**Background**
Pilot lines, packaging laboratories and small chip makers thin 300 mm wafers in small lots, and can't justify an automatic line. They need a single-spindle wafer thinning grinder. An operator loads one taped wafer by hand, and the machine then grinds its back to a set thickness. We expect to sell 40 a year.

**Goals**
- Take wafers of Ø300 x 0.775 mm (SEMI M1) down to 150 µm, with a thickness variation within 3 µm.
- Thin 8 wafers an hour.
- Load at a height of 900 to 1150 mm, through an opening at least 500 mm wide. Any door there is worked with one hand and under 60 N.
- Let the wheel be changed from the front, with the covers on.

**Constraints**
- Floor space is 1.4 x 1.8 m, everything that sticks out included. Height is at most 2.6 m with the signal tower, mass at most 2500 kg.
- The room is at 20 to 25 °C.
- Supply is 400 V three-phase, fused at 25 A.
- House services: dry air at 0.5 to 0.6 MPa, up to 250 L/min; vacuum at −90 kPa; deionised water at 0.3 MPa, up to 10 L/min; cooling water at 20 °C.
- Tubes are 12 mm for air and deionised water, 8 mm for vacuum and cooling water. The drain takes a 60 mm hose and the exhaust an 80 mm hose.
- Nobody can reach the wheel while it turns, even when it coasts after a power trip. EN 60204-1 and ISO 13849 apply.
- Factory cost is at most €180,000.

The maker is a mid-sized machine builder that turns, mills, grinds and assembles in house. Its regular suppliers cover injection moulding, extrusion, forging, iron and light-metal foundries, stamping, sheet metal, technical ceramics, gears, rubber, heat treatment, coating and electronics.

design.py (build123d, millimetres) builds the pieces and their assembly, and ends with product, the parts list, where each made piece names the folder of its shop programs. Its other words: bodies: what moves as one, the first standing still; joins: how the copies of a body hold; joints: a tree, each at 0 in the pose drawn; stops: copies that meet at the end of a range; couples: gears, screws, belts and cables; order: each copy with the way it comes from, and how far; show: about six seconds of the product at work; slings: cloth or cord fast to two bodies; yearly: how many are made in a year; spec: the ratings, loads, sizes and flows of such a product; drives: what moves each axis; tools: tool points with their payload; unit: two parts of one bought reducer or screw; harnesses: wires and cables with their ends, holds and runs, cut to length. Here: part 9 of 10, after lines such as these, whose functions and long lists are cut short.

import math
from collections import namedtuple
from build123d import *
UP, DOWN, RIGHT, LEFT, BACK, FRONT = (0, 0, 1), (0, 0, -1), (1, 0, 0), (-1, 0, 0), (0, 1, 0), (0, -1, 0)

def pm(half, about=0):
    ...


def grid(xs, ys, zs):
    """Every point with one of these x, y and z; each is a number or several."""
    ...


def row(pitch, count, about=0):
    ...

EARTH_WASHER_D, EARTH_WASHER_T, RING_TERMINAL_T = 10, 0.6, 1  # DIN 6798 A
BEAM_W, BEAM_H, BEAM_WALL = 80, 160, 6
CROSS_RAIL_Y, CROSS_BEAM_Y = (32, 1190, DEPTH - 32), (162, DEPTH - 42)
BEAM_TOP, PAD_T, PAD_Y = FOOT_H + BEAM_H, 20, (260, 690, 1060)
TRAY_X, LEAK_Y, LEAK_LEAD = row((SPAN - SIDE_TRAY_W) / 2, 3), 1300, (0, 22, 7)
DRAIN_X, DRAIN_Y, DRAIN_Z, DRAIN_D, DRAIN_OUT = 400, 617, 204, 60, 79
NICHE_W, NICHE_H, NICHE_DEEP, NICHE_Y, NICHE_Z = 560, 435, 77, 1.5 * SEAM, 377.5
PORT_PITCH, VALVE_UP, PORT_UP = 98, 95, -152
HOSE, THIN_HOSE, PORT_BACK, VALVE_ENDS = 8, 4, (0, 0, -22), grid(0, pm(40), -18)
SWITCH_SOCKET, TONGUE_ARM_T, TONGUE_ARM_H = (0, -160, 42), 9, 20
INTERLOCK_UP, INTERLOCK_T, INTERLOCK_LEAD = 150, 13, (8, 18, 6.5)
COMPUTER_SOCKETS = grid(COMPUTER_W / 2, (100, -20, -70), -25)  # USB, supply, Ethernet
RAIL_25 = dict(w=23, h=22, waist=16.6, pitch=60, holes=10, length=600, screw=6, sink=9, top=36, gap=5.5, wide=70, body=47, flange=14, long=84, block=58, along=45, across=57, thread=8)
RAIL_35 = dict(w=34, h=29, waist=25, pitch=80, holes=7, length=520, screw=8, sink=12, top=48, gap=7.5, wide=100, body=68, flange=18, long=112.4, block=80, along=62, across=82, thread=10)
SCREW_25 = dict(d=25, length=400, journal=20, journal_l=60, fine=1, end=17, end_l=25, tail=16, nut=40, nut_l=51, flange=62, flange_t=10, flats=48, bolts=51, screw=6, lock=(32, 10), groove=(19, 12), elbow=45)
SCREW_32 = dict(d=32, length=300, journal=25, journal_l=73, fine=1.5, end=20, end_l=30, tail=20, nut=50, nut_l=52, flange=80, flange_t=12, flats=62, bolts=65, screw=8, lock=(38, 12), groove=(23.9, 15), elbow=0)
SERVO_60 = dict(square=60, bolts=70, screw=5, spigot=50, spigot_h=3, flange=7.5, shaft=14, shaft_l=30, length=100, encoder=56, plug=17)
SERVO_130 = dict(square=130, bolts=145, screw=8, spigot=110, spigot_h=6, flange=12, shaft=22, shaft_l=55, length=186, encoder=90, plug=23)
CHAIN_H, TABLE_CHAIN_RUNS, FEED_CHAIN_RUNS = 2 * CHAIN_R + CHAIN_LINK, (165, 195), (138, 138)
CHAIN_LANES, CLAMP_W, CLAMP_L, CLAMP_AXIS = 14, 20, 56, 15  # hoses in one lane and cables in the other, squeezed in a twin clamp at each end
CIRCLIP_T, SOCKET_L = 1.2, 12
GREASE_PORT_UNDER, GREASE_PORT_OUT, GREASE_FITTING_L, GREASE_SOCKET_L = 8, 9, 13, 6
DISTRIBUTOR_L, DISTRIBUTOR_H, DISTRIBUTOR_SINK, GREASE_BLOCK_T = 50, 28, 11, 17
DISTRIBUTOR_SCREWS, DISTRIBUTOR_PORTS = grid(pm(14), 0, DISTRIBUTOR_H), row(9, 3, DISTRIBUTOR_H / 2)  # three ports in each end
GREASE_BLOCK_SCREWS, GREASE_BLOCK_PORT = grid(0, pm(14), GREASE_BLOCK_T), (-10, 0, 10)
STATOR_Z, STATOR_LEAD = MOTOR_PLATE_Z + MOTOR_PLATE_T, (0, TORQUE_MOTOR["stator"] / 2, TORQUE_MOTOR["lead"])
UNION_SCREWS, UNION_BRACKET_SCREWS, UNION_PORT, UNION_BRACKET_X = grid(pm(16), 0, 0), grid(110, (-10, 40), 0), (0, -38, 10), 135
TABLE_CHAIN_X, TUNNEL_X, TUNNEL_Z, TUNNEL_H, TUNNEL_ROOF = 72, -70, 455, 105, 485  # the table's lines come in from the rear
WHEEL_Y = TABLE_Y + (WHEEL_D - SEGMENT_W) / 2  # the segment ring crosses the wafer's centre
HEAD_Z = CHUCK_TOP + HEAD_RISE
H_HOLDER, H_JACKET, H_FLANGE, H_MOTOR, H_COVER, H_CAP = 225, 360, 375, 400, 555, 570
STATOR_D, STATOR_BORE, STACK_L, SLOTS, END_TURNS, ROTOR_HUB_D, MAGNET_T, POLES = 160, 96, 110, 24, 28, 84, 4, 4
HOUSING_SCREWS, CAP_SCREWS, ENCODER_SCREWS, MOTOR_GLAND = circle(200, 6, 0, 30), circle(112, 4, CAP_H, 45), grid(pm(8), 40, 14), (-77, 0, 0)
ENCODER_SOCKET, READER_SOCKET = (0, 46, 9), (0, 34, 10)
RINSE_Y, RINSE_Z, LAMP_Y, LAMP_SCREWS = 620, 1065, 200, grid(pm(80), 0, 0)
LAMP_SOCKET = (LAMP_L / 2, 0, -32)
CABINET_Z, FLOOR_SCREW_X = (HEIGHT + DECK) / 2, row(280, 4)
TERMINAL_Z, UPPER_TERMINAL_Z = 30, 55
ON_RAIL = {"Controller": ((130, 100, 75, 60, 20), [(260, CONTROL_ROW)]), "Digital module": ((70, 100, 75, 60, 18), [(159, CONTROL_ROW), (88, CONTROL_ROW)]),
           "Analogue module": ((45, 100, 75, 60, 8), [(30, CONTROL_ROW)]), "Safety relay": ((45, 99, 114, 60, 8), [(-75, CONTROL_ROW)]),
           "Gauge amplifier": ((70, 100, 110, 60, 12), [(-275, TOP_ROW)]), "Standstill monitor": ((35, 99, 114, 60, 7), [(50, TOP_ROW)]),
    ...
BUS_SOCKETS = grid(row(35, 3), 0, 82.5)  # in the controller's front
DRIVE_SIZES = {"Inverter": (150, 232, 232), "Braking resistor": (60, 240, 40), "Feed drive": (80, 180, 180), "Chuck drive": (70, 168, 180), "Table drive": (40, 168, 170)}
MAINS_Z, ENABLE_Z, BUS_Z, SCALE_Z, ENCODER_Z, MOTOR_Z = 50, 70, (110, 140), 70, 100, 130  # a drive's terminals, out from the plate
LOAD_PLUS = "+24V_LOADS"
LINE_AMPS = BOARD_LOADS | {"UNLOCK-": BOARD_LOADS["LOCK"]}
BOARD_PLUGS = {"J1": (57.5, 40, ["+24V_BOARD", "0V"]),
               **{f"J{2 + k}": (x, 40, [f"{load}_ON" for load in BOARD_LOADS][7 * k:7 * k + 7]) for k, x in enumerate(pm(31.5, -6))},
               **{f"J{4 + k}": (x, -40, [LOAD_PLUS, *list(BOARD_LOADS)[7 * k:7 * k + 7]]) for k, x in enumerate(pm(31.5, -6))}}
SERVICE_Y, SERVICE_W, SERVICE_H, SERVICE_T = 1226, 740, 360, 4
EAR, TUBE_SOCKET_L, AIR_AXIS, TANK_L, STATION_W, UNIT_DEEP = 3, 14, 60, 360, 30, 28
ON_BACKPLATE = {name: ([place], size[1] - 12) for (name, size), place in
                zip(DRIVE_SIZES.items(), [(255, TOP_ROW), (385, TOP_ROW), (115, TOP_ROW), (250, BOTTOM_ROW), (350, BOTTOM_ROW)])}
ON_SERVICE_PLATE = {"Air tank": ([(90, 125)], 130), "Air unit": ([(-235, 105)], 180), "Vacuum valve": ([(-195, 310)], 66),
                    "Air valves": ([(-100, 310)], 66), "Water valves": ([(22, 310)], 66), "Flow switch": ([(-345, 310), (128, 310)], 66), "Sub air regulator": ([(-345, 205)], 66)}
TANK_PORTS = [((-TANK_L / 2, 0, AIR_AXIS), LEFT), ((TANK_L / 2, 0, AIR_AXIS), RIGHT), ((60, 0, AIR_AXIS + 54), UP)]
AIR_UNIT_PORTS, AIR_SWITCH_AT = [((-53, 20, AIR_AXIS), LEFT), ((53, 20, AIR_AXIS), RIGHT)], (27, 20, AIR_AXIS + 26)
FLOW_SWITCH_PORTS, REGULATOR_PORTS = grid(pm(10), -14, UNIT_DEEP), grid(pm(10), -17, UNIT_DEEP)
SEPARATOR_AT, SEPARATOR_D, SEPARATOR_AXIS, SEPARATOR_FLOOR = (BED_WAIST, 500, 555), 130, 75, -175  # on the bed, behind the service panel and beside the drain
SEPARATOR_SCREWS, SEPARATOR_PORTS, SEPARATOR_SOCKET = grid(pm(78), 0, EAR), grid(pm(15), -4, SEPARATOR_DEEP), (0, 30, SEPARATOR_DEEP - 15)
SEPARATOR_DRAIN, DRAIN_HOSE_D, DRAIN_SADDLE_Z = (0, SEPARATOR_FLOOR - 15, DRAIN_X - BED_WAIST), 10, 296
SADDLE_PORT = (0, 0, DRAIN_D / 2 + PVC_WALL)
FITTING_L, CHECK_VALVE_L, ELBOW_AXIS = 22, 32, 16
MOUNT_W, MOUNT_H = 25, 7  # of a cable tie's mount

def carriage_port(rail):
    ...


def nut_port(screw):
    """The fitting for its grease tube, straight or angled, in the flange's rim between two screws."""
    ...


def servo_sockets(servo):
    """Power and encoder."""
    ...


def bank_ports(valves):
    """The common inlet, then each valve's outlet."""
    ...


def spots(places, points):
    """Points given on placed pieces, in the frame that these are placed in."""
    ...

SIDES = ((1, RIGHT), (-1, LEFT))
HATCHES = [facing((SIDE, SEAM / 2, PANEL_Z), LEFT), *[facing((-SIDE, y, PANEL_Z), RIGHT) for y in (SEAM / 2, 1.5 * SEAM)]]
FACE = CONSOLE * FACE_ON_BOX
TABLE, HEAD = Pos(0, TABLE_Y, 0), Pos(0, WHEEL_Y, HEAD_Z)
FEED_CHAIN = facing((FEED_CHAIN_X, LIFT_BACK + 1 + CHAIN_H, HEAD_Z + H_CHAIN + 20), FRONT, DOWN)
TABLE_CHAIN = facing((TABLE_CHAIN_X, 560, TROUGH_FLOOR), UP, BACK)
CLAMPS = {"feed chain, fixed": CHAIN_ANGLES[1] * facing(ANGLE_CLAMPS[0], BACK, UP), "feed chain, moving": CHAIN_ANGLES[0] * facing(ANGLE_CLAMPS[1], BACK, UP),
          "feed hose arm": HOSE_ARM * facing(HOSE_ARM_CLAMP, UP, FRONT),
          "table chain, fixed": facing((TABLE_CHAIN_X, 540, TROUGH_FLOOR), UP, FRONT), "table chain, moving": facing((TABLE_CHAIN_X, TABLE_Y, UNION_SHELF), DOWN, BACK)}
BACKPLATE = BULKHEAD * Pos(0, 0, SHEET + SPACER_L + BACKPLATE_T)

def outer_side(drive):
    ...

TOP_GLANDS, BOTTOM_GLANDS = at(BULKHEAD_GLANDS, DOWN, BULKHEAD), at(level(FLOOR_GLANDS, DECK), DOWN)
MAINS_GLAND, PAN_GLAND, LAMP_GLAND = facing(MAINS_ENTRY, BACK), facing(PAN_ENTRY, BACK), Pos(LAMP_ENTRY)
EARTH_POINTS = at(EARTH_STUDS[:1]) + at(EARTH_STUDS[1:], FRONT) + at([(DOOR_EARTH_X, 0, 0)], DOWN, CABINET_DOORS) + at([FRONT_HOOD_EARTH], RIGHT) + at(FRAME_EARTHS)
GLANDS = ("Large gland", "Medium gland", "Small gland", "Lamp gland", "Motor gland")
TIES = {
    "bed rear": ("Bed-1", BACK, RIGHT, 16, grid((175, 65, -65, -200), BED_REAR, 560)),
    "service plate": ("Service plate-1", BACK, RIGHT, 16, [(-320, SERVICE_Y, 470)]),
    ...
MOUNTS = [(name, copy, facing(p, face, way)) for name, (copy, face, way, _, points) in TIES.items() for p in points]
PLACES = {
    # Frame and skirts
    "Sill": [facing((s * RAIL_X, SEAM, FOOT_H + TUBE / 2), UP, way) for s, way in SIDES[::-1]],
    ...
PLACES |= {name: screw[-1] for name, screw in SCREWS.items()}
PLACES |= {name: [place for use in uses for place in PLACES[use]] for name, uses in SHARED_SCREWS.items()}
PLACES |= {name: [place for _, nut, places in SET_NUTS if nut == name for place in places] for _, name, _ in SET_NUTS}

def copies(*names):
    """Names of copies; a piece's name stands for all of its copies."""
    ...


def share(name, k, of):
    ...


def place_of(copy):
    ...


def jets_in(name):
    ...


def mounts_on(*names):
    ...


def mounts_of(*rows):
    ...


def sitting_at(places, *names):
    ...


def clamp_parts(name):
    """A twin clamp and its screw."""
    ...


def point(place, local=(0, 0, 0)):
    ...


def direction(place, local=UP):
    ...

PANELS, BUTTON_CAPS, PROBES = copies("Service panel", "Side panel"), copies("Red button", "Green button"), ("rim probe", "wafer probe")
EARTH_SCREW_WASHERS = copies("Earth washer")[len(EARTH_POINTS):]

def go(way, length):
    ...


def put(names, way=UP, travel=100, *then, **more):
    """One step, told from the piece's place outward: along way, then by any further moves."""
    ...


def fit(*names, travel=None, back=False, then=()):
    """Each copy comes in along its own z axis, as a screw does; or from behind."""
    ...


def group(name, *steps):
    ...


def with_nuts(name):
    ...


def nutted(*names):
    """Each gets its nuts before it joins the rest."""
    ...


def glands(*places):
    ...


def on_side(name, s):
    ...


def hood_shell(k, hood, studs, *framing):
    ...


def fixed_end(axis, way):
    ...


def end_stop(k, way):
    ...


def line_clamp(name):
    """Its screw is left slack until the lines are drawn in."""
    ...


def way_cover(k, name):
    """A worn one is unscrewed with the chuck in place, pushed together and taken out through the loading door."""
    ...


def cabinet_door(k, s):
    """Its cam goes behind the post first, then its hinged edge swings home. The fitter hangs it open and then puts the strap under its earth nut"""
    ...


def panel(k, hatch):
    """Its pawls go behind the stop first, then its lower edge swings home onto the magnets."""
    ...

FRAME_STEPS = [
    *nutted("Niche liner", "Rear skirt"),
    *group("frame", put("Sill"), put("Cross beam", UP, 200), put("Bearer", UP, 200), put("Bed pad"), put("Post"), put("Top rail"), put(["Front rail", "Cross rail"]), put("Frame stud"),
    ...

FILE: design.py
TABLE_STEPS = [
    *put("Table rail"), *fit("Table rail screw"), *put("Table carriage", FRONT, 750),
    *line_clamp("table chain, fixed"), *put("Table chain", UP, 400), *fit(share("Chain screw", 1, 2), then=[go(LEFT, 100), go(UP, 400)], travel=45),
    *group("chuck drive", put("Stator can"), put(["Chuck stator", "Chuck rotor"], DOWN)),  # a foil in the air gap keeps the rotor off the stator until both are bolted
    *group("thrust ring", put("Thrust ring"), fit(jets_in("Thrust ring"))), *nutted("Union bracket"),
    *group("table", put("Work housing"), put("Work bush", UP, 200), fit(jets_in("Work bush")),
           put(["Tilt post", "Tilt spring"], DOWN), put("Saddle", DOWN, 200), put("Tilt screw"), fit("Tilt bolt"),  # clamps hold the springs down while both threads are started
           fit("Grease distributor-1", share("Distributor screw", 1, 2), mounts_on("Saddle")),
           put("Work shaft", UP, 250), put("Thrust spacer"), put("@thrust ring"), fit("Thrust ring screw", "Gallery plug", "Housing plug", "Work elbow"),
           put("@chuck drive", DOWN, 150), fit("Rotor screw", "Encoder ring-2"), put("Chuck motor plate", DOWN),
           fit("Motor plate screw", "Encoder head-2", share("Encoder screw", 2, 2), mounts_on("Chuck motor plate")),
           put(["Union body", "Union rotor"], DOWN), put("@union bracket", DOWN),
           fit("Union bracket screw", "Union screw", share("Chain end", 1, 2), share("Chain end screw", 1, 2)), line_clamp("table chain, moving")),
    *put("@table", UP, 300), *fit("Saddle screw"),
    *group("table screw", put(["Table ball screw", "Table ball nut"]), fixed_end("Table", BACK)),
    *put("@table screw", BACK, 950), *fit("Table nut screw"), *put(["Table free support", "Table free bearing"], FRONT, 150), *put("Table circlip", FRONT, 150), *fit("Table support screw"),
    *put("Table motor bracket", BACK, 60), *fit("Table bracket screw"), *put(["Table motor case", "Table motor shaft"], BACK, 40), *fit("Table motor screw", travel=130),
    *(step for s, way in SIDES for step in fit(on_side("Bed cover", s), on_side("Bed cover screw", s), travel=120, then=[go(UP, 600)])),
]
FEED_STEPS = [
    *put("Column dowel"), *put("Column"), *fit("Column bolt", mounts_on("Column")),
    *put("Feed rail", FRONT), *fit("Feed rail screw", "Scale", "Scale screw"), *put("Feed carriage", UP, 450),
    *end_stop(1, UP), *end_stop(2, UP), *end_stop(3, FRONT), *end_stop(4, FRONT),
    *group("feed screw", put(["Feed ball screw", "Feed ball nut"]), put("Nut housing", UP, 300), fit("Feed nut screw", "Grease distributor-2", share("Distributor screw", 2, 2)),
           fixed_end("Feed", UP), put(["Feed free support", "Feed free bearing"], DOWN),
           put("Feed circlip", DOWN)),
    *put("@feed screw", FRONT, 150), *fit("Feed support screw"), *put("Feed motor bracket"), *fit("Feed bracket screw"),
    *put(["Feed motor case", "Feed motor shaft"]), *fit("Feed motor screw"),
]
CHAMBER_STEPS = [
    *put("Gauge post"), *fit("Gauge post screw"),
    *put("Screw guard", LEFT), *put("Buffer guard", RIGHT), *put("Front guard", FRONT), *fit("Guard screw", "Lead grommet"),
    *put("Water separator", RIGHT, 20, go(DOWN, 60), go(RIGHT, 400)), *fit("Separator screw", travel=300),
    *group("dam", put("Dam"), fit("Bellows seat-4")), *group("pan front", put("Pan front"), fit("Bellows seat-1")),
    *group("pan", put("Pan"), put("Right coaming", UP, 200), put("Left coaming", UP, 200), put("@dam", UP, 200), put("Pan sleeve-1", UP, 200), put("Pan sleeve-2", DOWN),
           put("@pan front", FRONT), put("Pan back", BACK), put("Drip gutter", FRONT), put("Gutter lip", FRONT), *(put(on_side("Pan bracket", s), way) for s, way in SIDES),
           put("Drain coupling", DOWN), put(["Hose clip-1", "Hose clip-2"], DOWN), put("Drain pipe", DOWN), put("Drain elbow", DOWN), fit("Drain saddle"), glands(PAN_GLAND), put(mounts_on("Pan"))),
    *put("@pan", UP, 1800), *fit("Pan screw"), *put("Post boot", UP, 150), *put(["Hose clip-3", "Boot clip"], UP, 150),
    *group("table cover", put("Table cover"), put("Cover collar"), fit("Bellows seat-2", "Bellows seat-3", "Tilt grommet")),
    *put("@table cover", UP, 200), *fit("Table cover screw"), *way_cover(1, "Front bellows"), *way_cover(2, "Rear bellows"),
    *put("Chuck seal-1"), *put("Chuck base"), *fit("Chuck base screw"), *put("Chuck seal-2"),
    *group("chuck", put("Chuck frame"), put("Porous plate")), *put("@chuck"), *fit("Chuck screw", "Bellows screw"),
    *put("Wafer"),  # the operator lays it on through the loading door
    *put("Gauge shelf"), *fit("Shelf screw"), *put(["Gauge case", "Gauge rocker"]), *fit("Gauge screw", "Probe finger", "Probe tip", "Probe nut"),
    *nutted("Right chamber side", "Left chamber side"),
    *group("chamber", with_nuts("Chamber roof"), put("@right chamber side", RIGHT), put("@left chamber side", LEFT), put("Duct collar"), put("Rinse pipe", RIGHT, 40),
           put("Mouth collar", FRONT), *(put(on_side("Chamber lug", s), way) for s, way in SIDES),
           fit("Rinse boss", "Sight gasket", "Sight pane", "Sight pane screw", "Spindle wiper", "Wiper ring", "Wiper screw"), put("Chamber lamp", DOWN, 450), glands(LAMP_GLAND),
           fit("Lamp screw", "Rinse elbow", mounts_on("Chamber roof", "Left chamber side"))),
    *put("@chamber", UP, 1000), *fit("Chamber washer", "Chamber screw"),
]
HEAD_STEPS = [
    *group("lift plate", put("Lift plate"), fit(mounts_on("Lift plate"))), *put("@lift plate", FRONT), *fit("Lift plate screw", "Nut housing screw"),
    *group("reader", put("Reader bracket"), put("Scale reader", BACK), fit("Reader screw")), *put("@reader", UP, 300), *fit("Reader bracket screw", "Grease block-2", share("Grease block screw", 2, 2)),
    *group("chain angle", put("Chain angle-1"), put("Hose arm", FRONT), fit("Hose arm screw", share("Chain end", 2, 2), share("Chain end screw", 2, 2)),
           line_clamp("feed chain, moving"), line_clamp("feed hose arm")),
    *put("@chain angle", LEFT), *put("Chain angle-2", LEFT), *fit("Chain angle screw"), *put("Feed chain", DOWN), *fit(share("Chain screw", 2, 2)), *put(mounts_on("Chain angle"), UP, 150),
    *line_clamp("feed chain, fixed"),
    *put("Spindle holder", UP, 700), *fit("Holder bolt"),
    *group("rotor", put("Rotor hub"), put("Rotor magnet", UP, 120), put("Rotor band", UP, 120)),
    *group("stator", put("Stator core"), put("Stator winding", in_place="wound"), put("Water jacket", DOWN, 200), put("Jacket seal", UP, 200)),
    *group("water feed", put("Water cap"), put("Water pipe", DOWN)),
    *group("spindle cover", put("Spindle cover"), put("Jacket pin", DOWN), fit(EARTH_SCREW_WASHERS[0], "Earth screw-1")),
    *group("air bearing", put("Bearing ring"), fit(jets_in("Bearing ring"))),
    *group("spindle", put("Spindle housing"), put("@air bearing", DOWN, 240), put("Wheel shaft", DOWN, 520), put("Labyrinth cap", DOWN), fit("Labyrinth screw"),
           put("Thrust disc", UP, 300), put("Spindle lock nut", UP, 300), put("@rotor", UP, 200), put("@stator", UP, 240), put("@spindle cover"),
           fit("Spindle cover screw", "Motor gland", "Encoder ring-1", "Encoder head-1", share("Encoder screw", 1, 2)), put("@water feed", UP, 600), fit("Water cap screw", "Spindle fitting")),
    *put("@spindle", UP, 900), *fit("Spindle bolt"),
    # Mount and wheel go in through the loading opening
    *group("mount", put("Wheel mount"), fit("Balance screw")), *put("@mount", DOWN, 45, go(FRONT, 850)), *fit("Mount screw"), *put("Wheel nozzle", DOWN, 20),
    *group("wheel", put("Wheel ring"), put("Wheel segment", DOWN)), *put("@wheel", DOWN, 26, go(FRONT, 850)),
    *(step for s, way in SIDES for step in fit(on_side("Wheel screw", s), then=[go(way, 100), go(FRONT, 850)])),
]
CABINET_STEPS = [
    *group("services", put("Service plate"), fit(*ON_SERVICE_PLATE, "Service unit screw", "Chuck manifold", "Manifold screw", "Manifold fitting", "Release check valve", "Manifold plug",
                                                 "Pressure switch", "Service grommet", mounts_on("Service plate"))),
    *put("@services", UP, 500), *fit("Service plate screw"), *put(mounts_of("cross rail")),
    *group("utilities", with_nuts("Utility plate"), put(["Valve body", "Valve stem", "Cooling port", "Vacuum port", "Air port"], LEFT),
           fit("Valve nut", "Valve handle", "Cooling port nut", "Vacuum port nut", "Air port nut", "Water inlet", "Inlet screw")),
    *put("@utilities", RIGHT, 150), *fit("Utility plate screw"),
    *group("cabinet floor", put("Cabinet floor"), fit("Earth stud-1", back=True), glands(*BOTTOM_GLANDS), fit("Earth washer-1", mounts_on("Cabinet floor"))),
    *group("bulkhead", with_nuts("Bulkhead"), fit("Bulkhead seal", "Backplate spacer", "Spacer screw", mounts_on("Bulkhead")), glands(*TOP_GLANDS)),
    *put("@cabinet floor"), *put("@bulkhead"), *fit("Cabinet floor screw"),
    *group("backplate", put("Backplate"), fit("Cross duct", "Upright duct", "Din rail", "Duct screw", *ON_BACKPLATE, "Drive screw", list(ON_RAIL),
                                              "Board post", "Interface board", "Board screw", mounts_on("Backplate"))),
    *put("@backplate", BACK, 320), *fit("Backplate screw"), *fit("Cross duct lid", travel=250),
]
HOOD_STEPS = [
    *group("loading door", with_nuts("Loading door"), put("Tongue bracket", BACK),
           fit("Door pane seat", "Door handle", "Handle screw", "Door pane gasket", "Door pane", "Door pane frame", "Door pane screw", ["Loop plate", "Door loop"], "Catch screw"),
           put("Door guide-1", RIGHT), put("Door guide-2", LEFT)),
    *nutted("Front roof"),
    *group("front hood", hood_shell(1, "Front hood", ["Console stud", "Earth stud-7"], put("@front roof")), fit("Window seat", "Guide seat"),
           fit("Window gasket", "Side pane", "Window frame", "Window screw", "Switch plate", "Switch plate screw"), put("@loading door", BACK, 60),
           fit("Guide screw", "Door switch", "Switch screw"), put("Switch tongue", UP, 60),
           fit("Tongue screw", ["Usb socket", "Usb shell"], "Panel nut-3", "Grommet", "Door hook", "Hook screw", "Earth washer-7", mounts_on("Front hood", "Front roof"))),
    *group("door frame", put("Door frame"), fit(share("Interlock stud", 2, 2), back=True), put("Post foot", FRONT)),
    *group("rear hood", hood_shell(2, "Rear hood", copies("Earth stud")[1:4], put("Door post", FRONT), put("@door frame", FRONT), put("Rear roof")),
           fit("Door seal", ["Fan frame", "Fan rotor"], "Filter mat", "Fan guard", "Fan screw"),
           put("Isolator body", RIGHT), fit(["Isolator plate", "Isolator knob"], "Isolator screw", mounts_on("Rear roof", "Rear hood", "Door frame")),
           fit("Interlock switch", share("Interlock nut", 2, 2), copies("Earth washer")[1:4])),
    *fit(copies("Earth washer")[7:len(EARTH_POINTS)], EARTH_SCREW_WASHERS[1:], copies("Earth screw")[1:], copies("Earth nut")[9:]),
    *put("@rear hood", UP, 1320), *put("@front hood", UP, 1320), *fit("Roof screw", "Lifting plug"), *fit("Post foot screw", travel=120, then=[go(RIGHT, 100), go(BACK, 200)]),
    *(step for s, way in SIDES for step in fit(on_side("Hood screw", s), then=[go(way, 100)])),
    *group("exhaust", put("Exhaust stub"), put("Mist duct", DOWN)), *put("@exhaust", UP, 750), *fit("Exhaust screw"),
    *put(["Tower bracket", "Tower pole", "Green lens", "Yellow lens", "Red lens", "Tower cap"], RIGHT), *fit("Tower screw"),
    *group("console box", put("Console box"), fit("Console lug"), put(mounts_on("Console box"), FRONT)), *put("@console box", FRONT), *fit("Console nut"),
    *group("console", put("Console face"), fit(["Touch computer", "Touch screen"], "Computer screw", ["Button body", *BUTTON_CAPS], "Stop guard", ["Stop body", "Stop head"],
                                               copies("Panel nut")[3:], travel=60), fit("Stop contacts", back=True)),
    *put("@console", direction(FACE), 80), *fit("Console screw"),
    *fit("Earth nut-1", then=[go(BACK, 300)], travel=120), *fit("Earth nut-2", "Upright duct lid"),
    *(step for k, (_, way) in enumerate(SIDES, 3) for step in fit(f"Earth nut-{k}", then=[go(way, -100), go(BACK, 200)])),
    *fit("Earth nut-7", travel=90, then=[go(DOWN, 350), go(LEFT, 200)]), *fit("Earth nut-8", then=[go(RIGHT, 60), go(DOWN, 300), go(LEFT, 200)]),  # through the left hatch
    *fit("Earth nut-9", travel=100, then=[go(LEFT, 100), go(BACK, 300)]),
    *cabinet_door(1, 1), *cabinet_door(2, -1), *fit("Rear cover", "Rear cover screw", "Feed cover", "Feed cover screw"),
    *(step for k, hatch in enumerate(HATCHES, 1) for step in panel(k, hatch)), *put("Drain stub", RIGHT, 200),
]
ORDER = FRAME_STEPS + TABLE_STEPS + FEED_STEPS + CHAMBER_STEPS + HEAD_STEPS + CABINET_STEPS + HOOD_STEPS


# ================================================================ Hoses, cables and wires: ends, holds and runs
Stop = namedtuple("Stop", "name entry at way nets", defaults=[None])  # an end, with the net on each of its pins, or a hold
PLUG_L = {"M8": 30, "M12": 40, "M17": 52, "M23": 64, "RJ45": 22, "USB-A": 24, "pluggable": 10, "ring": 11, "ferrule": 5}
EASY_BEND = 70
PHASES, ENCODER = ("1", "2", "3"), ("5V", "GND", "A+", "A-", "B+", "B-")
CORE_COLOURS, NET_COLOURS = ("white", "brown", "green", "yellow", "grey", "pink"), {"PE": "green-yellow", "0V": "blue", "+24V": "brown", LOAD_PLUS: "red"}


def end(copy, role, by, at, out, nets=(), exit=None, **more):
    """Given on the piece; an angled plug's exit is in the machine's frame."""
    at, out = point(place_of(copy), at), direction(place_of(copy), out)
    start = Vector(at) + (0.6 * Vector(out) + 0.2 * Vector(exit) if exit else Vector(out)) * PLUG_L.get(by.split()[0], 0)
    return Stop(f"{copy} {role}", {"on": copy, "by": by, "at": at, "out": out, **({"exit": exit} if exit else {}), **more}, start, Vector(exit or out),
                {str(pin): net for pin, net in enumerate(nets, 1) if net})


def terminals(copy, role, poles, out, nets, by="ferrule", **more):
    used = {str(pin): pole for pin, (pole, net) in enumerate(zip(poles, nets), 1) if net}
    middle = sum(map(Vector, used.values()), Vector()) / len(used)
    return end(copy, role, by, middle, out, nets, pins={pin: point(place_of(copy), pole) for pin, pole in used.items()}, **more)


def on_rail(copy, side, nets, z=TERMINAL_Z, **more):
    w, h, _, _, poles = ON_RAIL[copy.rpartition("-")[0]][0]
    return terminals(copy, ("top" if side > 0 else "bottom") + " front" * (z > TERMINAL_Z), grid(row(w / poles, poles), side * h / 2, z), (0, side, 0), nets, **more)


def on_drive(name, role, z, nets=(), outer=False):
    side = outer_side(name) * (1 if outer else -1)
    y, pitch = side * (DRIVE_SIZES[name][1] / 2 - 12), 7.62 if "PE" in nets else 3.81
    if not nets:
        return end(f"{name}-1", role, "RJ45", (0, y, z), (0, side, 0), keyed="marked in and out")
    return terminals(f"{name}-1", role, grid(row(pitch, len(nets)), y, z), (0, side, 0), nets)


def on_board(reference):
    x, y, nets = BOARD_PLUGS[reference]
    return end("Interface board-1", reference, "pluggable", (x, y, 11), UP, nets)._replace(entry={"board": "Interface board-1", "ref": reference, "keyed": "coding pins"})


def sensor_plug(copy, socket, out, nets, exit=None):
    """A plug with screw or solder contacts, which goes on after its cable is threaded."""
    return end(copy, "plug", "M8 8" if len(nets) > 3 else "M8 3", socket, out, nets, exit, keyed="labelled", fitted_in_place=True)


def earth_ring(screw, out):
    return end(screw, "ring", "ring M5", (0, 0, -RING_TERMINAL_T), out, ["PE"], row=direction(place_of(screw)))


def tube_end(copy, role, foot, out=UP, reach=TUBE_SOCKET_L):
    return end(copy, role, "fitting", Vector(foot) + Vector(out) * reach, out)


def fitting(copy):
    return tube_end(copy, "mouth", (0, 0, 0), UP, FITTING_L)


def elbow(copy):
    return tube_end(copy, "mouth", (0, 0, ELBOW_AXIS), RIGHT, FITTING_L)


def hold(name, at, along, **by):
    return Stop(name, {**by, "at": list(at), "along": list(along)}, Vector(at), Vector(along))


def ties(name, d=None):
    return [hold(mount, point(place, (0, 0, MOUNT_H + (d or TIES[name][3]) / 2)), direction(place, RIGHT), tie=mount)
            for mount, (its, _, place) in zip(copies("Tie mount"), MOUNTS) if its == name]


def lanes(name):
    """The two holds of a twin clamp: hoses, then cables."""
    return [hold(f"{name}, {lane}", point(CLAMPS[name], (0, y, CLAMP_AXIS)), direction(CLAMPS[name], RIGHT), by=clamp_parts(name)[0]) for lane, y in zip(("hoses", "cables"), pm(CHAIN_LANES))]


def gland(place):
    copy, = sitting_at([place], *GLANDS)
    return hold(copy, point(place, (0, 0, 9)), direction(place), by=copy)


def lead_out(stop, toward):
    """Where a line that leaves an end or a hold first turns; nowhere, if it goes straight on."""
    reach = toward - stop.at
    way = -stop.way if stop.nets is None and stop.way.dot(reach) < 0 else stop.way
    slant = way.dot(reach.normalized())
    return [stop.at + way * min(EASY_BEND, reach.length * (0.65 - 0.35 * slant))] * (slant < 0.9995)


def free_run(a, between, b, slack=0.8):
    """Its length is that of the way by the points between, with the corners rounded. A number between is the length in a drag chain."""
    if between and not isinstance(between[0], tuple):
        return {"via": [a.name, round(between[0]), b.name], "chain": True}
    line = [a.at, *map(Vector, between), b.at]
    line = [a.at, *lead_out(a, line[1]), *line[1:-1], *lead_out(b, line[-2]), b.at]
    led = []
    for before, corner, after in zip(line, line[1:], line[2:]):
        first, last = (corner + (p - corner) * min(EASY_BEND / (p - corner).length, 0.9 if p in (a.at, b.at) else 0.45) for p in (before, after))
        led += [first, (first + last + corner * 2) / 4, last]
    length = sum((q - p).length for p, q in zip([a.at, *led], [*led, b.at]))
    return [a.name, math.ceil(length + slack * len(led)), *([round(v) for v in p] for p in led), b.name]


def in_chain(fixed, chain, run, moving):
    """From one hold to the other, round the chain's bend."""
    legs = sum(run - (chain.inverse() * Pos(stop.at)).position.X for stop in (fixed, moving))
    return [fixed, legs + math.pi / 2 * abs((moving.at - fixed.at).dot(Vector(direction(chain)))), moving]


def cores(a, b, amps, free):
    """Each pin at one end goes to the next free pin of its net at the other."""
    found = []
    for k, (pin, net) in enumerate(a.nets.items()):
        other = next(pole for pole, its in free[b.name].items() if its == net)
        del free[b.name][other]
        found.append([net, pin, other, NET_COLOURS.get(net, "black" if "PE" in a.nets.values() else CORE_COLOURS[k]), amps * (net != "PE")])
    return found


def arrivals(steps):
    """For each copy, the number of the step that brings it into the machine, and what that step puts."""
    found, groups = {}, {}
    for k, step in enumerate(steps):
        if "group" in step:
            groups[f"@{step['group']}"] = [name for inner in step["steps"] for put_name in inner["put"] for name in groups.get(put_name, [put_name])]
        else:
            found |= {copy: (k, name) for name in step["put"] for copy in (name, *groups.get(name, ()))}
    return found


ARRIVALS = arrivals(ORDER)
TRUNK = {stop.name for name in ("hose riser", "console wall", "console, front roof", "console, rear roof", "pan") for stop in ties(name)}
TRUNK |= {gland(place).name for place in (TOP_GLANDS[2], BOTTOM_GLANDS[3], PAN_GLAND)} | {"Terminal row-6 bottom", lanes("feed chain, fixed")[0].name}


def tied_run(a, between, b):
    """A thick bundle is tied between its holds."""
    run = free_run(a, between, b)
    return {"via": run, "cover": "ties"} if {a.name, b.name} <= TRUNK else run


def taut_run(a, between, b):
    """A tube that crosses a rail is cut with little slack."""
    return free_run(a, between, b, 0.2)


def fitted_after(copy, stop):
    """An end or a hold that is fitted at a step of its own, while it still lies open."""
    return stop._replace(entry=stop.entry | {"after": copy})


def harness(name, after, paths, *cables, wires=(), lay=tied_run):
    """Paths go from stop to stop, by any points between; a cable is its kind, its two ends and its amps. A stop on a piece that comes later is closed then."""
    found = {"name": name, "after": after, "ends": {}, "holds": {}, "runs": [], "wires": list(wires)}
    for path in paths:
        marks = [k for k, stop in enumerate(path) if isinstance(stop, Stop)]
        found["runs"] += [lay(path[i], path[i + 1:j], path[j]) for i, j in zip(marks, marks[1:])]
        for stop in (path[k] for k in marks):
            arrival = max(ARRIVALS[copy] for copy in (after, *(stop.entry.get(word) for word in ("on", "board", "tie", "by"))) if copy in ARRIVALS)
            found["holds" if stop.nets is None else "ends"][stop.name] = ({"after": arrival[1]} if arrival != ARRIVALS[after] else {}) | stop.entry
    free = {b.name: dict(b.nets) for _, _, b, *_ in cables}
    found["cables"] = [(kind if isinstance(kind, dict) else {"kind": kind, "cores": cores(a, b, *amps, free)}) | {"from": a.name, "to": b.name} for kind, a, b, *amps in cables]
    return found


def single(name, after, kind, *path, lay=tied_run):
    return harness(name, after, [path], (kind, path[0], path[-1]), lay=lay)


# ================================================================ Hoses
AIR_HOSE, VACUUM_HOSE, WATER_HOSE = ({"kind": f"{colour} PU hose 8x5.5", "d": HOSE} for colour in ("blue", "black", "white"))
LIFT_HOSE, DRAIN_HOSE = {"kind": "blue PU hose 4x2.5", "d": THIN_HOSE}, {"kind": "white PU hose 10x8", "d": DRAIN_HOSE_D}
WIDE_WATER_HOSE = {"kind": "white PU hose 8x6", "d": HOSE}  # on the long runs from the inlet to the wheel
GREASE_TUBE = {"kind": "black PA12 grease hose 4x2", "d": THIN_HOSE}
SUPPLIES = {"Cooling water": ("Cooling port-1", WATER_HOSE), "Vacuum": ("Vacuum port-1", VACUUM_HOSE), "Air": ("Air port-1", AIR_HOSE), "Sub air": ("Air port-2", AIR_HOSE),
            "Grinding water": ("Water inlet-1", WIDE_WATER_HOSE)}
PAST_PLATE = SERVICE_W / 2 + 35  # lines pass the service plate's ends here
VALVE_INLETS, VALVE_OUTLETS = ([tube_end(valve, role, mouth, out, 0) for valve in copies("Valve body")] for role, mouth, out in zip(("in", "out"), VALVE_ENDS, (FRONT, BACK)))


def distributor_ports(k):
    """Those of its right end, then those of its left, each from its foot onward."""
    return [[tube_end(f"Grease distributor-{k}", f"port {3 * (s < 0) + n}", foot, way, GREASE_SOCKET_L) for n, foot in enumerate(grid(s * DISTRIBUTOR_L / 2, 0, DISTRIBUTOR_PORTS), 1)]
            for s, way in SIDES]


def grease_inlet(k):
    return tube_end(f"Grease block-{k}", "port", GREASE_BLOCK_PORT, LEFT, GREASE_SOCKET_L)


def carriage_inlet(copy, rail):
    """The side of its adaptor that looks toward the machine's middle."""
    place = place_of(copy)
    return tube_end(copy, "grease", carriage_port(rail), FRONT if place.y_axis.direction.X * place.position.X > 0 else BACK, GREASE_FITTING_L)

def nut_inlet(copy, screw):
    return tube_end(copy, "grease", nut_port(screw).position, direction(nut_port(screw)), GREASE_FITTING_L)


def grease_lines():
    """From the distributor of each slide to its four carriages and its nut."""
    under = [fitted_after(copy, carriage_inlet(copy, RAIL_25)) for copy in copies("Table carriage")]
    behind = [carriage_inlet(copy, RAIL_35) for copy in copies("Feed carriage")]
    table_nut, feed_nut = nut_inlet("Table ball nut-1", SCREW_25), nut_inlet("Feed ball nut-1", SCREW_32)
    (right, left), (feed_right, feed_left) = map(distributor_ports, (1, 2))

    def by_x(x, a, b):
        return a, (x, a.at.Y, a.at.Z), (x, b.at.Y, b.at.Z), b

    table = [(left[0], under[1]), by_x(-118, left[2], under[0]), (right[0], under[3]), by_x(140, right[1], under[2])]
    feed = [by_x(-75, feed_left[0], behind[0]), (feed_left[2], behind[1]), by_x(90, feed_right[1], behind[2]), (feed_right[2], behind[3]), by_x(72, feed_right[0], feed_nut)]
    supply = grease_inlet(2), (-195, 864, 1530), *(fitted_after(tie.name, tie) for tie in ties("head grease")), feed_left[1]
    return [*(single(f"Table grease {k}", "@table screw", GREASE_TUBE, *path) for k, path in enumerate(table, 1)),
            single("Table nut grease", "@table screw", GREASE_TUBE, left[1], *ties("nut grease"), (-255, table_nut.at.Y, 768), table_nut, lay=taut_run),
            *(single(f"Feed grease {k}", "Feed support screw-1", GREASE_TUBE, *path) for k, path in enumerate(feed, 1)),
            single("Feed grease supply", "Feed support screw-1", GREASE_TUBE, *supply, lay=taut_run)]


def hoses():
    cooling, _, air, sub_air, water = VALVE_OUTLETS
    cooling_flow, water_flow, vacuum_valve, air_valves, water_valves, regulator = (
        [tube_end(copy, f"port {k}", foot) for k, foot in enumerate(ports, 1)] for copy, ports in (
            ("Flow switch-1", FLOW_SWITCH_PORTS), ("Flow switch-2", FLOW_SWITCH_PORTS),
            ("Vacuum valve-1", bank_ports(1)), ("Air valves-1", bank_ports(3)), ("Water valves-1", bank_ports(3)), ("Sub air regulator-1", REGULATOR_PORTS)))
    air_unit, tank = ([tube_end(copy, f"port {k}", *port) for k, port in enumerate(ports, 1)] for copy, ports in (("Air unit-1", AIR_UNIT_PORTS), ("Air tank-1", TANK_PORTS)))
    manifold, (bearing, jacket_in, jacket_out, water_cap) = ([fitting(copy) for copy in copies(name)] for name in ("Manifold fitting", "Spindle fitting"))
    union, work, rinse = tube_end("Union body-1", "port", UNION_PORT, FRONT, 0), elbow("Work elbow-1"), elbow("Rinse elbow-1")
    rear, (plate,), riser, trough = ties("bed rear"), ties("service plate"), ties("hose riser"), ties("trough hoses")
    head, arm, table, tunnel = lanes("feed chain, moving")[0], lanes("feed hose arm")[0], lanes("table chain, moving")[0], ties("tunnel")[1]
    grease, distributor = grease_inlet(1), distributor_ports(1)[0][2]
    return [
        *(single(f"{name} inlet", "Inlet screw-1", kind, tube_end(port, "back", PORT_BACK, DOWN, 0), (PAST_PLATE, inlet.at.Y, NICHE_Z + PORT_UP), (PAST_PLATE, inlet.at.Y, 310), inlet)
          for (name, (port, kind)), inlet in zip(SUPPLIES.items(), VALVE_INLETS)),
        single("Air to the tank", "Service grommet-1", AIR_HOSE, air_unit[1], tank[0]),
        single("Vacuum to the manifold", "Service grommet-1", VACUUM_HOSE, vacuum_valve[1], manifold[0]),
        single("Release air", "Service grommet-1", AIR_HOSE, air_valves[3], tube_end("Release check valve-1", "mouth", (0, 0, 0), UP, CHECK_VALVE_L)),
        single("Flushing water", "Service grommet-1", WATER_HOSE, water_valves[1], manifold[1]),
        single("Wheel water to its flow switch", "Service grommet-1", WATER_HOSE, water_valves[3], (-59, 1330, 526), (-126, 1330, 526), water_flow[0]),
        single("Separator drain", "@pan", DRAIN_HOSE, tube_end("Water separator-1", "drain", SEPARATOR_DRAIN, FRONT), (DRAIN_X, SEPARATOR_AT[1], DRAIN_SADDLE_Z),
               tube_end("Drain saddle-1", "mouth", SADDLE_PORT)),
        single("Air to the regulator", "@utilities", AIR_HOSE, air, (455, 1145, 560), (385, 1170, 560), (385, 1170, 400), (PAST_PLATE, 1286, 355), air_unit[0]),
        single("Sub air to its regulator", "@utilities", AIR_HOSE, sub_air, (455, 1243, 575), (385, 1300, 555), (385, 1385, 421), regulator[0]),
        single("Sub air to its valves", "Service grommet-1", AIR_HOSE, regulator[1], (335, 1385, 421), (145, 1385, 526), air_valves[0]),
        single("Water to its valves", "@utilities", WIDE_WATER_HOSE, water, (455, 1341, 584), (420, 1448, 584), *ties("rear rail, water"), (23, 1448, 545), water_valves[0]),
        single("Cooling water return", "@utilities", WATER_HOSE, cooling_flow[1], (335, 1340, 526), (420, 1340, 420), (400, 1200, 275), *ties("bed foot"), (380, 879, NICHE_Z + PORT_UP),
               tube_end("Cooling port-2", "back", PORT_BACK, DOWN, 0)),
        harness("Head hoses", "@bulkhead", [
            [cooling, (455, 949, 570), (330, 1020, 570), (330, 1165, 560), *rear, (-420, 1165, 560), (-420, 1135, 640), *riser, (-420, 1143, 1790), (head.at.X, 1022, 1790),
             *in_chain(lanes("feed chain, fixed")[0], FEED_CHAIN, FEED_CHAIN_RUNS[0], head), (head.at.X, head.at.Y, arm.at.Z), arm, (0, WHEEL_Y, arm.at.Z), water_cap],
            [cooling_flow[0], (355, 1315, 526), (425, 1315, 526), (425, 1190, 535), (300, 1165, 560), rear[0]],
            [water_flow[1], (water_flow[1].at.X, 1335, 526), (-205, 1315, 490), (-245, 1241, 470), plate], [water_valves[2], (water_valves[2].at.X, 1325, 526), (-120, 1290, 485), plate],
            [plate, (-PAST_PLATE, 1241, 470), (-420, 1130, 470), riser[0]],
            [tank[1], (-430, 1286, 355), (-430, 1125, 355), riser[0]], [riser[0], (-420, 1143, 830), (-450, 950, RINSE_Z), *ties("rinse"), rinse],
            *([arm, (x, WHEEL_Y, arm.at.Z), (x, WHEEL_Y, port.at.Z), port] for x, port in zip(row(-15, 3, -215), (jacket_out, jacket_in, bearing)))],
                (WATER_HOSE, cooling, jacket_in), (WATER_HOSE, jacket_out, cooling_flow[0]), (WIDE_WATER_HOSE, water_flow[1], water_cap), (WATER_HOSE, water_valves[2], rinse),
                (AIR_HOSE, tank[1], bearing)),
        harness("Table hoses", "@table", [
            [manifold[2], (44, 1350, 447), (TUNNEL_X + 8, 1350, TUNNEL_Z + 3), (TUNNEL_X + 8, 1210, TUNNEL_Z + 3), tunnel, *trough, ties("trough turn")[0],
             *in_chain(lanes("table chain, fixed")[0], TABLE_CHAIN, TABLE_CHAIN_RUNS[0], table), (table.at.X, 420, table.at.Z), (0, 420, union.at.Z), union],
            [tank[2], (-150, 1410, 355), (TUNNEL_X, 1410, TUNNEL_Z - 9), (TUNNEL_X, 1210, TUNNEL_Z - 9), tunnel],
            [table, (work.at.X, work.at.Y, table.at.Z), work],
            [grease, (grease.at.X, 1180, grease.at.Z), ties("bed rear", THIN_HOSE)[3], (-120, 1195, 540), (tunnel.at.X, 1195, 480), tunnel],
            [table, (70, 440, table.at.Z), (95, 440, 650), (118, 445, 765), *ties("saddle grease"), (118, distributor.at.Y, distributor.at.Z), distributor]],
                (VACUUM_HOSE, manifold[2], union), (AIR_HOSE, tank[2], work), (GREASE_TUBE, grease, distributor)),
        *grease_lines(),
    ]


# ================================================================ Motor, encoder and bus cables
PATCH_CABLE = {"kind": "Cat6 cable", "d": 5.5}


def motor_nets(axis, *more):
    return [*(f"{axis.upper()}_{core}" for core in ("U", "V", "W", *more)), "PE"]


def signal_nets(name, lines=ENCODER):
    return [f"{name.upper()}_{line}" for line in lines]


def servo_cables(axis, servo, after, exit, trunk, kind, amps, brake=()):
    """From the drive's terminals along the trunk to the motor's two angled plugs."""
    nets = motor_nets(axis, *brake), signal_nets(axis)
    plugs = [end(f"{axis} motor case-1", role, by, (x, y + SOCKET_L, z), BACK, its, exit)
             for role, by, (x, y, z), its in zip(("power", "encoder"), (f"M{servo['plug']}", "M12 8"), servo_sockets(servo), nets)]
    ends = [on_drive(f"{axis} drive", role, z, its, True) for role, z, its in zip(("motor", "encoder"), (MOTOR_Z, ENCODER_Z), nets)]
    return harness(f"{axis} motor", after, [trunk, *([stop, trunk[0]] for stop in ends), *([trunk[-1], plug] for plug in plugs)],
                   (f"orange {kind} screened chain cable", plugs[0], ends[0], amps), ("green 6x0.14 screened chain cable", plugs[1], ends[1], 0.2))


def motor_cables():
    head, table, trough, (top, feed_gland) = lanes("feed chain, moving")[1], lanes("table chain, moving")[1], ties("trough cables"), map(gland, TOP_GLANDS[:2])
    winding = end("Stator winding-1", "leads", "lead", (MOTOR_GLAND[0], 0, STACK_L + END_TURNS), UP, motor_nets("Wheel")[:3])
    bared = point(HEAD, (MOTOR_GLAND[0], 0, H_COVER + 4))
    sheath = Stop("sheath", {"by": "strip", "body": "head", "at": bared, "along": DOWN}, Vector(bared), Vector(DOWN), dict(zip("1234", motor_nets("Wheel"))))
    earth = fitted_after("Earth screw-1", earth_ring("Earth screw-1", direction(Rot(0, 0, -20), FRONT)))
    monitor = on_rail("Standstill monitor-1", 1, ["WHEEL_U", "", "", "WHEEL_V", "", "", "WHEEL_W"])
    encoder = sensor_plug("Encoder head-1", ENCODER_SOCKET, BACK, signal_nets("Wheel"))
    reader = sensor_plug("Scale reader-1", READER_SOCKET, BACK, signal_nets("Scale"))
    ends = [on_drive(drive, role, z, list(stop.nets.values()), True)
            for drive, role, z, stop in (("Inverter", "motor", MOTOR_Z, sheath), ("Inverter", "encoder", ENCODER_Z, encoder), ("Feed drive", "scale", SCALE_Z, reader))]
    over_head, (encoder_tie,), (reader_tie,), arm = (head.at.X, head.at.Y, 1800), ties("encoder"), ties("reader"), lanes("feed hose arm")[1]
    fork = hold("breakout", head.at + Vector(UP) * 25, UP)
    chuck = end("Chuck stator-1", "lead", "lead", STATOR_LEAD, BACK, motor_nets("Chuck")), sensor_plug("Encoder head-2", ENCODER_SOCKET, BACK, signal_nets("Chuck"))
    chuck_ends = [on_drive("Chuck drive", role, z, list(stop.nets.values()), True) for role, z, stop in zip(("motor", "encoder"), (MOTOR_Z, ENCODER_Z), chuck)]
    floor_gland, plate = gland(BOTTOM_GLANDS[2]), ties("chuck motor")
    upper, lower = (end("Controller-1", f"bus {k}", "RJ45", BUS_SOCKETS[k], UP, keyed="numbered") for k in (1, 2))
    bus_in, bus_out = ({drive: on_drive(drive, role, z) for drive in DRIVE_SIZES} for role, z in zip(("bus in", "bus out"), BUS_Z[::-1]))
    return [
        harness("Wheel motor", "Spindle bolt-1", [
            *([stop, top] for stop in ends), [top, (top.at.X, 1022, top.at.Z), *in_chain(lanes("feed chain, fixed")[1], FEED_CHAIN, FEED_CHAIN_RUNS[0], head),
                                              fork, (head.at.X, head.at.Y, arm.at.Z), arm, (MOTOR_GLAND[0], WHEEL_Y, arm.at.Z), gland(PLACES["Motor gland"][0]), sheath._replace(way=Vector(UP))],
            [sheath, winding], [sheath, (MOTOR_GLAND[0], WHEEL_Y, HEAD_Z + H_COVER - 11), earth],
            [ends[0], *spots([BACKPLATE], [(225, 540, 160), (60, 510, 160), (50, 490, 40)]), monitor],
            [fork, over_head, (*tuple(encoder_tie.at)[:2], 1800), encoder_tie, (*tuple(encoder_tie.at)[:2], 1665), (-211, 750, 1659), (0, 760, 1659), encoder],
            [fork, over_head, (*tuple(reader_tie.at)[:2], 1800), reader_tie, (-196, 872, 1600), reader]],
                ("orange 4x2.5 screened chain cable", sheath, ends[0], 14), *(("green 6x0.14 screened chain cable", a, b, 0.2) for a, b in zip((encoder, reader), ends[1:])),
                ({"kind": "3x1.5 cable", "cores": cores(monitor, ends[0], 0.01, {ends[0].name: dict(ends[0].nets)})}, monitor, ends[0]),  # in twin ferrules with the motor's cores
                wires=wires_between([sheath, winding, earth], lambda net, *_: [f"2.5 mm2 flex {NET_COLOURS.get(net, 'black')}", 14 * (net != "PE")])),
        servo_cables("Feed", SERVO_130, "@backplate", BACK, [feed_gland, hold("breakout", feed_gland.at + Vector(FRONT) * 50, BACK)], "6x1.0", 4.5, ("BRAKE+", "BRAKE-")),
        servo_cables("Table", SERVO_60, "Table motor case-1", DOWN, [gland(BOTTOM_GLANDS[1]), (-350, 1315, 540), (-465, 1300, 560), ties("under cross rail")[0], *ties("left rail")], "4x0.75", 1.5),
        harness("Chuck motor", "@table", [
            *([stop, floor_gland] for stop in chuck_ends),
            [floor_gland, (-250, 1315, 530), (TUNNEL_X - 8, 1340, TUNNEL_Z + 4), (TUNNEL_X - 8, 1210, TUNNEL_Z + 4), ties("tunnel")[0], *trough, ties("trough turn")[1],
             *in_chain(lanes("table chain, fixed")[1], TABLE_CHAIN, TABLE_CHAIN_RUNS[0], table), (table.at.X, 428, table.at.Z), (plate[0].at.X, 428, plate[0].at.Z), *plate],
            *([plate[1], (plate[1].at.X, 660, plate[1].at.Z), (0, 660, stop.at.Z), stop] for stop in chuck)],
                ("orange 4x0.75 screened chain cable", chuck[0], chuck_ends[0], 2.5), ("green 6x0.14 screened chain cable", chuck[1], chuck_ends[1], 0.2)),
        single("Bus to the inverter", "@backplate", PATCH_CABLE, upper, bus_in["Inverter"]),
        single("Bus to the feed drive", "@backplate", PATCH_CABLE, bus_out["Inverter"], bus_in["Feed drive"]),
        single("Bus to the chuck drive", "@backplate", PATCH_CABLE, lower, bus_in["Chuck drive"]),
        single("Bus to the table drive", "@backplate", PATCH_CABLE, bus_out["Chuck drive"], bus_in["Table drive"]),
    ]


# ================================================================ The 24 V cables, from each unit to its row of terminals
def limit_sensor(k, signal):
    return end(f"Limit sensor-{k}", "lead", "lead", (0, 0, 60), UP, ["+24V", "0V", signal])


def m12(copy, foot, nets, exit=UP):
    return end(copy, "plug", "M12 4", Vector(foot) + Vector(UP) * SOCKET_L, UP, nets, exit, keyed="labelled", fitted_in_place=True)


def valve_plug(copy, *loads):
    x, y, z = bank_ports(len(loads))[0]
    return m12(copy, (x, -y, z), [LOAD_PLUS, *loads])


BUTTONS = [terminals(f"Button body-{k}", "tags", grid(row(5, 4), -1.4, -34), FRONT, ["+24V", signal, f"{signal}_LIGHT", "0V"], "solder") for k, signal in enumerate(("HALT", "START", "CHUCK"), 1)]
STOP_BUTTON = terminals("Stop contacts-1", "terminals", grid(15, row(8, 4), -24), RIGHT, ["S11", "STOP_A", "S21", "STOP_B"], after="Stop contacts-1")
COMPUTER_SUPPLY = end("Touch computer-1", "supply", "pluggable 5.08 2", COMPUTER_SOCKETS[1], RIGHT, ["+24V", "0V"])
DOOR_SWITCH = sensor_plug("Door switch-1", SWITCH_SOCKET, UP, ["STOP_A", "DOOR_A", "STOP_B", "DOOR_B", "UNLOCK+", "UNLOCK-"], UP)
INTERLOCK_LEADS = [end(copy, "lead", "lead", (INTERLOCK_LEAD[0], s * INTERLOCK_LEAD[1], INTERLOCK_LEAD[2]), (0, s, 0), nets)
                   for copy, s, nets in zip(copies("Interlock switch"), (-1, 1), (["DOOR_A", "REAR_A", "DOOR_B", "REAR_B"], ["REAR_A", "S12", "REAR_B", "S22"]))]
LEAKS = [end(copy, "lead", "lead", LEAK_LEAD, BACK, ["+24V", "0V", f"DRY_{k}"]) for k, copy in enumerate(copies("Leak sensor"), 1)]
TOWER_LEAD = end("Tower bracket-1", "lead", "lead", (0, 0, 0), DOWN, [LOAD_PLUS, "RED", "YELLOW", "GREEN", "BUZZER"])
LAMP_LEAD = sensor_plug("Chamber lamp-1", LAMP_SOCKET, RIGHT, [LOAD_PLUS, "", "LAMP"])
LIMITS = [limit_sensor(k, signal) for k, signal in enumerate(("TABLE_FRONT", "TABLE_REAR", "FEED_LOW", "FEED_HIGH"), 1)]
FAN_LEADS = [end(fan, "lead", "lead", (0, s * 59.5, 19), (0, s, 0), [LOAD_PLUS, "FANS"]) for fan, s in zip(copies("Fan frame"), (1, -1))]
SWITCHES = [m12(copy, foot, ["+24V", "", "0V", signal]) for copy, foot, signal in (
    ("Pressure switch-1", (0, 0, 45), "AIR_OK"), ("Pressure switch-2", (0, 0, 45), "VACUUM_OK"), ("Flow switch-1", (0, 14, UNIT_DEEP), "COOLING_OK"), ("Flow switch-2", (0, 14, UNIT_DEEP), "WHEEL_WATER_OK"))]
VALVE_PLUGS = [valve_plug("Vacuum valve-1", "VACUUM"), valve_plug("Air valves-1", "RIM_LIFT", "WAFER_LIFT", "RELEASE"), valve_plug("Water valves-1", "FLUSH", "RINSE", "WHEEL_WATER")]
SEPARATOR_PLUG = m12("Water separator-1", SEPARATOR_SOCKET, [LOAD_PLUS, "VACUUM", "+24V", "BOWL_OK"], BACK)
FIELD = dict(zip(copies("Terminal row"), (BUTTONS, [COMPUTER_SUPPLY, STOP_BUTTON], [DOOR_SWITCH, TOWER_LEAD], [*LIMITS[2:], LAMP_LEAD], [FAN_LEADS[1], *LIMITS[:2]],
                                          SWITCHES, [FAN_LEADS[0], *VALVE_PLUGS], INTERLOCK_LEADS, LEAKS, [SEPARATOR_PLUG])))


def field_side(copy):
    return 1 if place_of(copy).position.Z > CABINET_Z else -1


def landing(*units):
    """The terminals that these units' cables end on, and those cables, which get their ferrules once they are threaded."""
    copy = next(copy for copy, stops in FIELD.items() if units[0] in stops)
    strip = on_rail(copy, field_side(copy), [net * (stop in units) for stop in FIELD[copy] for net in stop.nets.values()], fitted_in_place=True)
    return strip, [("2x0.75 cable", stop, strip, 1.7) if stop == COMPUTER_SUPPLY else
                   (f"{len(stop.nets)}x0.25 cable", stop, strip, round(sum(LINE_AMPS.get(net, 0.01) for net in stop.nets.values()), 2)) for stop in units]


def over_beam(sensor):
    """Out of a drip tray and up the rear beam's face."""
    return grid(sensor.at.X, CROSS_BEAM_Y[1] - BEAM_W / 2 - 20, (sensor.at.Z, BEAM_TOP + 25))
